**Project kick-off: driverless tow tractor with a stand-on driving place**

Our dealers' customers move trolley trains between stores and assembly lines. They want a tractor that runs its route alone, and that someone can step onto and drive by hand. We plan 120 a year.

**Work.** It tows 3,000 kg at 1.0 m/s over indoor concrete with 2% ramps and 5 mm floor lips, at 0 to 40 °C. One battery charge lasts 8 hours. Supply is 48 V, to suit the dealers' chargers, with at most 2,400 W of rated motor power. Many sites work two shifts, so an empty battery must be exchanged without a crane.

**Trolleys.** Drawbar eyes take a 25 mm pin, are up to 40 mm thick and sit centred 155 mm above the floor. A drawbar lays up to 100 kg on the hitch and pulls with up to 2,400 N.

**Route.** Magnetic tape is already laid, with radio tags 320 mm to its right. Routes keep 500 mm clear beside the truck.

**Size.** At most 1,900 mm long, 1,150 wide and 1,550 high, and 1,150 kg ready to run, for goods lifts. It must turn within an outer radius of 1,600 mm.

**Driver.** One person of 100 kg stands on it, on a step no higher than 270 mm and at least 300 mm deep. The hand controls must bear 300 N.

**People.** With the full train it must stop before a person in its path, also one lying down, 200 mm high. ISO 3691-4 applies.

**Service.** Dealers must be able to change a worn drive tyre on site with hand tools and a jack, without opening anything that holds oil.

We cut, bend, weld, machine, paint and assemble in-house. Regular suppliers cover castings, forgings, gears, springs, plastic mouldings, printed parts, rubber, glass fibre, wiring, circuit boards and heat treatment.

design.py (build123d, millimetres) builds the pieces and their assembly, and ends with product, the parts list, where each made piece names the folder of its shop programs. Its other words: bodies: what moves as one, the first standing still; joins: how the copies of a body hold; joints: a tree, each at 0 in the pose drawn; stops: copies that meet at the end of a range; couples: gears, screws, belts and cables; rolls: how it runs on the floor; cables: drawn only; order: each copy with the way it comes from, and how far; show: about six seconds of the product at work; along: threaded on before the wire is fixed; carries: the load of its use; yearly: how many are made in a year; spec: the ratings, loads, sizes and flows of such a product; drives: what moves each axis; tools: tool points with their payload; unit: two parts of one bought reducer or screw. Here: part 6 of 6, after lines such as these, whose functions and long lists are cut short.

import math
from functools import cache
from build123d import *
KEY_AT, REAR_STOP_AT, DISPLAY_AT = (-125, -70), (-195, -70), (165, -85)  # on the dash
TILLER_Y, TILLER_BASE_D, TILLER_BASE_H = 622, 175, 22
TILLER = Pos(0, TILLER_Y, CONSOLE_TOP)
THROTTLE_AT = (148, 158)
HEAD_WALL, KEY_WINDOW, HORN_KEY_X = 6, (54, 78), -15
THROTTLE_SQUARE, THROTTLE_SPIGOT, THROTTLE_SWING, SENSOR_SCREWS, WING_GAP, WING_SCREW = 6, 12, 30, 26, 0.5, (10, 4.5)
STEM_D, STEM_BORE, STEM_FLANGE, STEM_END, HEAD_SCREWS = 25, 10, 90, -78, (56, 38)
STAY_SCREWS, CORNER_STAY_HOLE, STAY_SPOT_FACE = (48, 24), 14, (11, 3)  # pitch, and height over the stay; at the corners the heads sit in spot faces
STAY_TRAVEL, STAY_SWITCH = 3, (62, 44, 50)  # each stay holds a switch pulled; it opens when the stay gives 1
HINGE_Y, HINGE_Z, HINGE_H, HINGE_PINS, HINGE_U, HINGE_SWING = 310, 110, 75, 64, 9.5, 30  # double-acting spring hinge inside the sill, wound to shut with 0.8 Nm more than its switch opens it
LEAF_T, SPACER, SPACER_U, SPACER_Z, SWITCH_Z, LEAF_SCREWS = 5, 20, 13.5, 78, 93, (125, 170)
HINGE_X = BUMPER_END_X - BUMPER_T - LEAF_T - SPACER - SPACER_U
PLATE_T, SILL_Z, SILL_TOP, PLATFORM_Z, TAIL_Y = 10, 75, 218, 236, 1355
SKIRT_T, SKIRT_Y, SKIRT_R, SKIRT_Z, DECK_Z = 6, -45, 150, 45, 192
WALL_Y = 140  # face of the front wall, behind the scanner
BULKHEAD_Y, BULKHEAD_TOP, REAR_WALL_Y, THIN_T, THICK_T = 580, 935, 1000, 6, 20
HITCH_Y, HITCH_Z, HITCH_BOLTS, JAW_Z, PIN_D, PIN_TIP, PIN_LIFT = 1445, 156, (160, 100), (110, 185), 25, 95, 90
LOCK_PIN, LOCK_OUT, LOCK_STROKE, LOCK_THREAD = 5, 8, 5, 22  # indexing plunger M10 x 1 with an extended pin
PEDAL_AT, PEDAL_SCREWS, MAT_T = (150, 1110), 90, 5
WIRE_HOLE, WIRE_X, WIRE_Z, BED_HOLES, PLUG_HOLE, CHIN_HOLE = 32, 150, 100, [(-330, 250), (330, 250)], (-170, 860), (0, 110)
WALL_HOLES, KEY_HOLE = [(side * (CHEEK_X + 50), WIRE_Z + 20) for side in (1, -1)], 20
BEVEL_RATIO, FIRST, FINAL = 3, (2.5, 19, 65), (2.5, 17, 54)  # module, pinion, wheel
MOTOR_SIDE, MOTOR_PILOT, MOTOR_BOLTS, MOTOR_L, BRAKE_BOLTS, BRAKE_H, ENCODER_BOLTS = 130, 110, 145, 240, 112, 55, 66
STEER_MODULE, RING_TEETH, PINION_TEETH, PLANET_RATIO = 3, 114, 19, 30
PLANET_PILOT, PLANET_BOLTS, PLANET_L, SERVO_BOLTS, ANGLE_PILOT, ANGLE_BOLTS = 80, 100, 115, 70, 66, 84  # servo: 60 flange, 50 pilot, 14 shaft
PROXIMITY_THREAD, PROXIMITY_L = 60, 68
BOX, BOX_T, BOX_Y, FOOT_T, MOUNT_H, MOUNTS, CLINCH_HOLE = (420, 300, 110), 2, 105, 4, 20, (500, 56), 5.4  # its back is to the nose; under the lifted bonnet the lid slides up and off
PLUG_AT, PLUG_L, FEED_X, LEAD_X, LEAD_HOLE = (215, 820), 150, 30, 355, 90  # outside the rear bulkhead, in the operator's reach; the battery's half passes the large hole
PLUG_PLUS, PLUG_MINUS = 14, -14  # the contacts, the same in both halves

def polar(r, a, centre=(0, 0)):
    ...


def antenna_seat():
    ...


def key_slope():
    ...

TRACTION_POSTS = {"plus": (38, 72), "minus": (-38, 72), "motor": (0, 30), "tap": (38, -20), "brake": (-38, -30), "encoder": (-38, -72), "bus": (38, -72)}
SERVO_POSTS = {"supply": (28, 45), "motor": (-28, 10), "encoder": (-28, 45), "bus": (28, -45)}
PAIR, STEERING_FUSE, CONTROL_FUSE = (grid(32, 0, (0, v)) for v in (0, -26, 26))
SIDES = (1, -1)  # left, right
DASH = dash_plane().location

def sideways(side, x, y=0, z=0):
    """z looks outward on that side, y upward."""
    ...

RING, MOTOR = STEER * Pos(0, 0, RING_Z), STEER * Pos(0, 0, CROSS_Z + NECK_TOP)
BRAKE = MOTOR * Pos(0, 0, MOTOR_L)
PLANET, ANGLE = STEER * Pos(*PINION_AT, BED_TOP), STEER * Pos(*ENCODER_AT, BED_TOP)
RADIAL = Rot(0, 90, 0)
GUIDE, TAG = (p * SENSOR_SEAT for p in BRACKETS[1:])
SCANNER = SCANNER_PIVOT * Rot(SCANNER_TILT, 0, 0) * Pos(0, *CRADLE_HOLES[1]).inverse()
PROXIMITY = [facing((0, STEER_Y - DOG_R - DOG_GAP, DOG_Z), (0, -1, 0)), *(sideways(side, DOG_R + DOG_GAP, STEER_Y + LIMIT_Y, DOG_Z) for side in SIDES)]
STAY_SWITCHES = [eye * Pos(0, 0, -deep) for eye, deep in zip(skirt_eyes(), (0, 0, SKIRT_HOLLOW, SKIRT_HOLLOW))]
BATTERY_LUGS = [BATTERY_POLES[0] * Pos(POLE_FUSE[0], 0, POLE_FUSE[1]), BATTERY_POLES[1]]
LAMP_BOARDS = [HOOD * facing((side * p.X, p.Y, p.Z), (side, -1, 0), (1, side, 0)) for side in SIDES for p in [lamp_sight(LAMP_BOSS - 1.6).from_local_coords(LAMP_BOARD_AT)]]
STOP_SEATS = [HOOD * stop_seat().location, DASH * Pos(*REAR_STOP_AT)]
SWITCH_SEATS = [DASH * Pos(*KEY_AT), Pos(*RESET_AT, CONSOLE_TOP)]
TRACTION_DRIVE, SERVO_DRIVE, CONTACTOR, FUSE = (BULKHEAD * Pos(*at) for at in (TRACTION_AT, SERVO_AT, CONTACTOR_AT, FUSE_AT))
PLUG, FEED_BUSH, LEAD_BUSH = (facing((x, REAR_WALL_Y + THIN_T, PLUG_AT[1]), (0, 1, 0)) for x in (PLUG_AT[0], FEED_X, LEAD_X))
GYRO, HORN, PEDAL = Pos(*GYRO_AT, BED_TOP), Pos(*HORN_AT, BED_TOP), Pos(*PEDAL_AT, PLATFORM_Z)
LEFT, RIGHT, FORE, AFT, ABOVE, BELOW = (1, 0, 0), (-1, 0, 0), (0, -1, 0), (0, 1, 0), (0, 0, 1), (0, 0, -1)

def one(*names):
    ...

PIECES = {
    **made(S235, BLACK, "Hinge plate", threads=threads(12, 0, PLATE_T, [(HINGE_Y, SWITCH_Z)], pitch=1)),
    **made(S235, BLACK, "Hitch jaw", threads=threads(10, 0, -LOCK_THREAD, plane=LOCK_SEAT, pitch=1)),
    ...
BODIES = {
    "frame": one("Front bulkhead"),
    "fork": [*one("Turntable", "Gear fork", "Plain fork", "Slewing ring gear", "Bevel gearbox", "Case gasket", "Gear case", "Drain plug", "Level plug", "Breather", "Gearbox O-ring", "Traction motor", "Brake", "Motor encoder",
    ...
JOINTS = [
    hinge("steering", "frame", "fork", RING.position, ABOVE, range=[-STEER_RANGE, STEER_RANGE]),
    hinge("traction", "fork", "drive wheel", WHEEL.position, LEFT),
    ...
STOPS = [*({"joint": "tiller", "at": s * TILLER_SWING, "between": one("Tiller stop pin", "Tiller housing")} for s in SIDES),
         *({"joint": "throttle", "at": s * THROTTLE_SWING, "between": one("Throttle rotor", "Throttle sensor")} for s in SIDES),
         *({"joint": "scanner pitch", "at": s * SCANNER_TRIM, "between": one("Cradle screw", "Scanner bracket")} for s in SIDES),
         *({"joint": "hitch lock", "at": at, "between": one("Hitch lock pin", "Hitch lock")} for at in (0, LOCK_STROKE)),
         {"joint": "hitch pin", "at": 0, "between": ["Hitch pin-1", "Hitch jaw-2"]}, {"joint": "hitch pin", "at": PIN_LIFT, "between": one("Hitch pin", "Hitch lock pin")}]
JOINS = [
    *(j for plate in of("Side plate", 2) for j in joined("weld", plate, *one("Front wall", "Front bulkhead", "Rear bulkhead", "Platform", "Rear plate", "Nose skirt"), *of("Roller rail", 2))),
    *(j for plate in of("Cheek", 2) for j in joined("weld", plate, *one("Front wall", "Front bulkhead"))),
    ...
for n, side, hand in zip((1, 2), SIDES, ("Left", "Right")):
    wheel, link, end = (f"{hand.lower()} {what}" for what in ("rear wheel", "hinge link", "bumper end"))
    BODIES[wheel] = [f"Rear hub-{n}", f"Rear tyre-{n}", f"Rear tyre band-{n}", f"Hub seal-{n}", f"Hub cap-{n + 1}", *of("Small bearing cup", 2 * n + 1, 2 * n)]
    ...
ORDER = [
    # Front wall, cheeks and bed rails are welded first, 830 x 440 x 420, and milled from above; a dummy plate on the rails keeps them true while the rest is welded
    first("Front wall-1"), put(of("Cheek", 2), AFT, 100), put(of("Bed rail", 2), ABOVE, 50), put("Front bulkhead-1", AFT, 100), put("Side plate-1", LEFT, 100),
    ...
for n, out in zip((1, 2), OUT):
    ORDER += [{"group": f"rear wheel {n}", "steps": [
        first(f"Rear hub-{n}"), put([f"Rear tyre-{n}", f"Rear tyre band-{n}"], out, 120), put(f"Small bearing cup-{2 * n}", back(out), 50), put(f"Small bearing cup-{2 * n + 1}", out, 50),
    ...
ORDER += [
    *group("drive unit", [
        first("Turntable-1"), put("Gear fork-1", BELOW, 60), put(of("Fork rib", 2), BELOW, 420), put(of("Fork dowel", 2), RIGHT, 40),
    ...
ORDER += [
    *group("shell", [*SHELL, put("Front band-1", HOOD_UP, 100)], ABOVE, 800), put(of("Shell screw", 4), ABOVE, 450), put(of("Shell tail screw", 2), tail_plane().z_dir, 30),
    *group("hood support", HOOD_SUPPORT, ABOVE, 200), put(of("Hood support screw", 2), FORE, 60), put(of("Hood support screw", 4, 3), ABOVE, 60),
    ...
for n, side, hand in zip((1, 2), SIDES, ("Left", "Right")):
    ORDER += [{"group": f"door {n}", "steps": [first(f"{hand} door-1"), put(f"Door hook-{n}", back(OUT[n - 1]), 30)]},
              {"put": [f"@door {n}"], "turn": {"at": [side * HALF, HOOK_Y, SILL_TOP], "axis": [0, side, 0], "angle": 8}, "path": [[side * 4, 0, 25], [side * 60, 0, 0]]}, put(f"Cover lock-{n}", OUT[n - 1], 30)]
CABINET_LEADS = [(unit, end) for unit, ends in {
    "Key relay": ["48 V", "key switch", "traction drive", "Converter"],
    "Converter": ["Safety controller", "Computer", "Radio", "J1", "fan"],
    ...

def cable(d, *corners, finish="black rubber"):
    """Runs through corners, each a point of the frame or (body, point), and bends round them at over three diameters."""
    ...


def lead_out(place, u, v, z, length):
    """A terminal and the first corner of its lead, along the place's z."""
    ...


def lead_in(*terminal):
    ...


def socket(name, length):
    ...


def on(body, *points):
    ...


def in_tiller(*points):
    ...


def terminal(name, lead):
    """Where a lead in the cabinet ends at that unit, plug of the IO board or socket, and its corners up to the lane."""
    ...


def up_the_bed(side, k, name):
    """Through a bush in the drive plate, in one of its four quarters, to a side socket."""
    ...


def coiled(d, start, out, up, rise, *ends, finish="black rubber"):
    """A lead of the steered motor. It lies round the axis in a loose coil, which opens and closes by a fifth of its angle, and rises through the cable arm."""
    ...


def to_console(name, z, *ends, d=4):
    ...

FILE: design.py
def plug_end(side, v, length):
    """A contact of the battery's half (1) or of the vehicle's (-1), and the first corner of its lead."""
    return [(PLUG * Pos(side * reach, -v, 13)).position for reach in (PLUG_L / 2, PLUG_L / 2 + length)]


def from_battery(pole, rise, v, *slack):
    """With slack enough to draw the plug and hand it back through the large bush."""
    end, turn = plug_end(1, v, LEAD_X - PLUG_AT[0] - PLUG_L / 2)
    return [*lead_out(pole, 0, 0, 16, rise), *((x, y, turn.Z) for x, y in slack), (LEAD_X, REAR_WALL_Y - 60, turn.Z), turn, end]


def over_battery(contact, u, v, fore):
    """From the plug in through the rear bulkhead, over the cells and through the front bulkhead."""
    feed, hole = (FEED_X + u, PLUG_AT[1] + v), (PLUG_HOLE[0] + u, PLUG_HOLE[1] + v)
    return [*plug_end(-1, contact, 18), (feed[0] + 55, REAR_WALL_Y + 45, feed[1]), *((x, y, z) for (x, z), y in
            ((feed, REAR_WALL_Y + 45), (feed, REAR_WALL_Y - 60), (hole, BULKHEAD_Y + 70), (hole, BULKHEAD_Y - fore)))]


RED, NOSE_LANE = "red rubber", BOX_Y - 15  # behind the nose, in front of the cabinet
traction_post, servo_post = lambda name, length: lead_in(TRACTION_DRIVE, *TRACTION_POSTS[name], 76, length), lambda name, length: lead_in(SERVO_DRIVE, *SERVO_POSTS[name], 46, length)
through_wall = lambda side: [(side * WALL_HOLES[0][0], y, WALL_HOLES[0][1]) for y in (WALL_Y - 50, WALL_Y + 60)]
stay_post = lambda n, u: lead_out(STAY_SWITCHES[n], u, STAY_SCREWS[1] / 2, -SKIRT_T - STAY_SWITCH[2], -25)
stop_plug = socket("front stop", 22)[::-1]
CABLES = [
    cable(10, *from_battery(BATTERY_LUGS[0], 66, PLUG_PLUS, (230, 800)), finish=RED),
    cable(10, *from_battery(BATTERY_LUGS[1], 40, PLUG_MINUS, (380, 790), (290, 790), (290, 870))),
    cable(10, *over_battery(PLUG_PLUS, 5.5, 4, 100), *lead_in(FUSE, *PAIR[0], 42, 58), finish=RED),
    cable(10, *over_battery(PLUG_MINUS, -5.5, -4, 150), *traction_post("minus", 74)),
    cable(10, *lead_out(FUSE, *PAIR[1], 42, 80), *lead_in(CONTACTOR, *PAIR[1], 82, 40), finish=RED),
    cable(10, *lead_out(CONTACTOR, *PAIR[0], 82, 40), *traction_post("plus", 46), finish=RED),
    cable(8, *traction_post("tap", 40)[::-1], *lead_in(FUSE, *STEERING_FUSE[0], 42, 30)),
    cable(8, *lead_out(FUSE, *STEERING_FUSE[1], 42, 30), (200, 520, 850), (338, 494, 850), *servo_post("supply", 40)),
    cable(6, *lead_out(FUSE, *CONTROL_FUSE[1], 42, 130), (-300, 300, 680), *socket("48 V", 54)),
    coiled(14, lead_out(MOTOR, 95, -25, 220, 130), 5, 0, 55, (-295, 400, 930), *traction_post("motor", 104), finish="orange rubber"),
    coiled(4, lead_out(BRAKE, 45, -20, BRAKE_H, 49), -7, -5, 30, *socket("brake", 22)),
    cable(4, *traction_post("brake", 90)[::-1], (-325, 300, 700), *socket("brake feed", 75)),
    coiled(5, lead_out(BRAKE, 14, -14, BRAKE_H + 34, 25), -7, 5, 85, (-350, 365, 935), *traction_post("encoder", 140)),

    *(cable(d, *lead_out(PLANET * Pos(0, 0, PLANET_L + z) * RADIAL, 0, 0, 42, 30), *servo_post(name, 36)) for d, z, name in ((7, 75, "motor"), (5, 108, "encoder"))),
    cable(6, *traction_post("bus", 60)[::-1], (-290, 300, 606), *socket("traction drive", 44)),
    cable(6, *servo_post("bus", 60)[::-1], *socket("steering drive", 92)),
    cable(4, *lead_out(CONTACTOR * Pos(0, 0, 40) * Rot(90, 0, 0), 0, 0, 25, 55), (-275, 430, 590), (-275, 300, 590), *socket("contactor", 29)),
    cable(5, *lead_out(ANGLE, 0, 0, 58, 22), (-310, 420, 640), *socket("steering encoder", 110)),
    cable(4, *lead_out(GYRO, 0, 0, 32, 40), *socket("gyroscope", 125)),
    cable(4, *lead_out(HORN, 20, 0, 46, 40), *socket("horn", 110)),
    *(cable(4, *lead_out(board, 0, 0, 0, -76), (side * 290, 215, 690), *socket(name, 44)) for side, board, name in zip(SIDES, LAMP_BOARDS, ("left lamp", "right lamp"))),
    cable(6, *on("scanner", *lead_out(SCANNER, 0, 26, 76, 60)), (60, NOSE_LANE, 470), (280, NOSE_LANE, 580), *socket("scanner", 34)),
    cable(4, *lead_out(PROXIMITY[0], 0, 0, PROXIMITY_L, 22), (-280, NOSE_LANE, 580), *socket("centre switch", 34)),
    *(cable(4, *lead_out(switch, 0, 0, PROXIMITY_L, 48), *up_the_bed(side, 0, name)) for side, switch, name in zip(SIDES, PROXIMITY[1:], ("left limit", "right limit"))),
    *(cable(5, *lead_out(sideways(side, HINGE_X - PLATE_T, HINGE_Y, SWITCH_Z), 0, 0, -48, -34), *up_the_bed(side, 2, name)) for side, name in zip(SIDES, ("left bumper", "right bumper"))),
    *(cable(5, *stay_post(a, -15), *stay_post(b, 15)[::-1]) for a, b in ((2, 0), (0, 1), (1, 3))),
    cable(5, *stay_post(3, -15), *through_wall(-1), *up_the_bed(-1, 3, "stay switches")),
    cable(5, *lead_out(GUIDE, 0, 0, 11, 47), *through_wall(1), *up_the_bed(1, 3, "guide sensor")),
    cable(5, *lead_out(TAG, 0, 0, 11, 120), *up_the_bed(-1, 1, "tag reader")),
    cable(5, PEDAL.position, (WIRE_X, PEDAL_AT[1], WIRE_Z), (WIRE_X, 550, WIRE_Z), (205, 520, 190), (300, 440, 240), *up_the_bed(1, 1, "foot switch")),
    cable(4, *stop_plug, *((x, NOSE_LANE, z) for x, z in ((stop_plug[1].X, stop_plug[1].Z), (stop_plug[1].X, 560), (0, 560), (0, stop_plug[1].Z))),
          *lead_in(STOP_SEATS[0], 0, 0, -46, -30)),  # its loop lets the bonnet be lifted clear of the tiller before the plug is drawn
    to_console("rear stop", 900, *lead_in(STOP_SEATS[1], 0, 0, -46, -50)), to_console("key switch", 900, *lead_in(SWITCH_SEATS[0], 0, 0, -48, -50)),
    to_console("reset", 900, *lead_in(SWITCH_SEATS[1], 0, 0, -48, -50)), to_console("antenna", 900, *lead_in(antenna_seat().location, 0, 0, -16, -75)),
    to_console("display", 912, (0, 690, 1010), *lead_in(DASH, *DISPLAY_AT, -30, -50)), to_console("tiller", 912, *lead_in(TILLER, 24, 14, STEM_END, -40)),
    to_console("key pad", 912, (-2, TILLER_Y, 1030), *in_tiller((-2, 0, 100), (0, 40, 115)), *on("tiller", *lead_in(TILLER * key_slope().location, 0, -14, -6, -18))),
    cable(2, *in_tiller((HORN_KEY_X, 5, 104), (HORN_KEY_X, 50, 112)), *on("tiller", *lead_in(TILLER * key_slope().location, HORN_KEY_X, -14, -6, -14))),
    to_console("throttle", 924, (2, TILLER_Y, 1045), *in_tiller((2, 0, 100), (5, 40, 113), *((20, *polar(r, 215, THROTTLE_AT)) for r in (45, 17))), d=3),
    *(cable(3, *terminal(lead[0], lead), *terminal(lead[1], lead)[::-1], finish="blue rubber") for lead in CABINET_LEADS)]

product = {
    "name": "Stand-on tow AGV",
    "yearly": 120,
    "pieces": PIECES,
    "bodies": BODIES,
    "joins": JOINS,
    "joints": JOINTS,
    "stops": STOPS,
    "couples": [
        {"follows": "layshaft", "drive": "traction", "ratio": -FINAL[2] / FINAL[1], "between": one("Layshaft", "Final gear")},
        {"follows": "cross shaft", "drive": "layshaft", "ratio": -FIRST[2] / FIRST[1], "between": one("First pinion", "First gear")},
        {"follows": "traction rotor", "drive": "cross shaft", "ratio": BEVEL_RATIO, "between": one("Bevel input", "Bevel output"), "unit": True},
        {"follows": "steering pinion", "drive": "steering", "ratio": -RING_TEETH / PINION_TEETH, "between": one("Steering pinion", "Slewing ring gear")},
        {"follows": "steering rotor", "drive": "steering pinion", "ratio": PLANET_RATIO, "between": one("Steering input", "Steering output"), "unit": True},
        {"follows": "encoder pinion", "drive": "steering", "ratio": -RING_TEETH / PINION_TEETH, "between": one("Encoder pinion", "Slewing ring gear")}],
    "drives": [{"joint": "steering", "by": one("Steering motor", "Steering rotor"), "rated": 200, "peak": 250, "speed": 60, "brake": False},
               {"joint": "traction", "by": one("Traction motor", "Traction rotor"), "rated": 220, "peak": 300, "speed": 451, "brake": True}],
    "rolls": {"along": list(FORE), "wheels": [["traction", "Drive tyre-1"], ["left rear wheel", "Rear tyre-1"], ["right rear wheel", "Rear tyre-2"]], "driven_by": "traction"},
    "tools": [{"on": "Hitch jaw-1", "at": [0, HITCH_Y, HITCH_Z], "payload_kg": 100}],  # what a drawbar lays on the hitch; the 3000 kg train runs on its own wheels
    "carries": [{"on": ["Floor mat-1"], "newtons": 1000}, {"on": ["Hitch pin-1"], "newtons": 2400, "way": list(AFT)}],  # the operator, and the drive's peak pull
    "cables": CABLES,
    "order": ORDER,
    "show": [{"move": {"hitch lock": LOCK_STROKE}, "seconds": 0.2}, {"move": {"hitch pin": PIN_LIFT}, "seconds": 0.4}, {"move": {"hitch pin": 0}, "seconds": 0.3}, {"move": {"hitch lock": 0}, "seconds": 0.2},
             {"light": True, "seconds": 0.3}, {"move": {"traction": 540, "throttle": THROTTLE_SWING}, "seconds": 2}, {"move": {"steering": 70, "tiller": 70, "throttle": 0}, "seconds": 1.2},
             {"move": {"steering": -45, "tiller": -45}, "seconds": 1.9}, {"move": {"steering": 0, "tiller": 0}, "seconds": 0.8}],
    "spec": {"grams": 1000000, "volts": 48, "watts": 2400, "run_hours": 8,
             "loads": [{"joint": "traction", "newton_metres": 360}, {"joint": "tiller", "newton_metres": 50}, {"on": "Left grip-1", "newtons": 300, "way": list(BELOW)}]}}  # the brake, and a hand
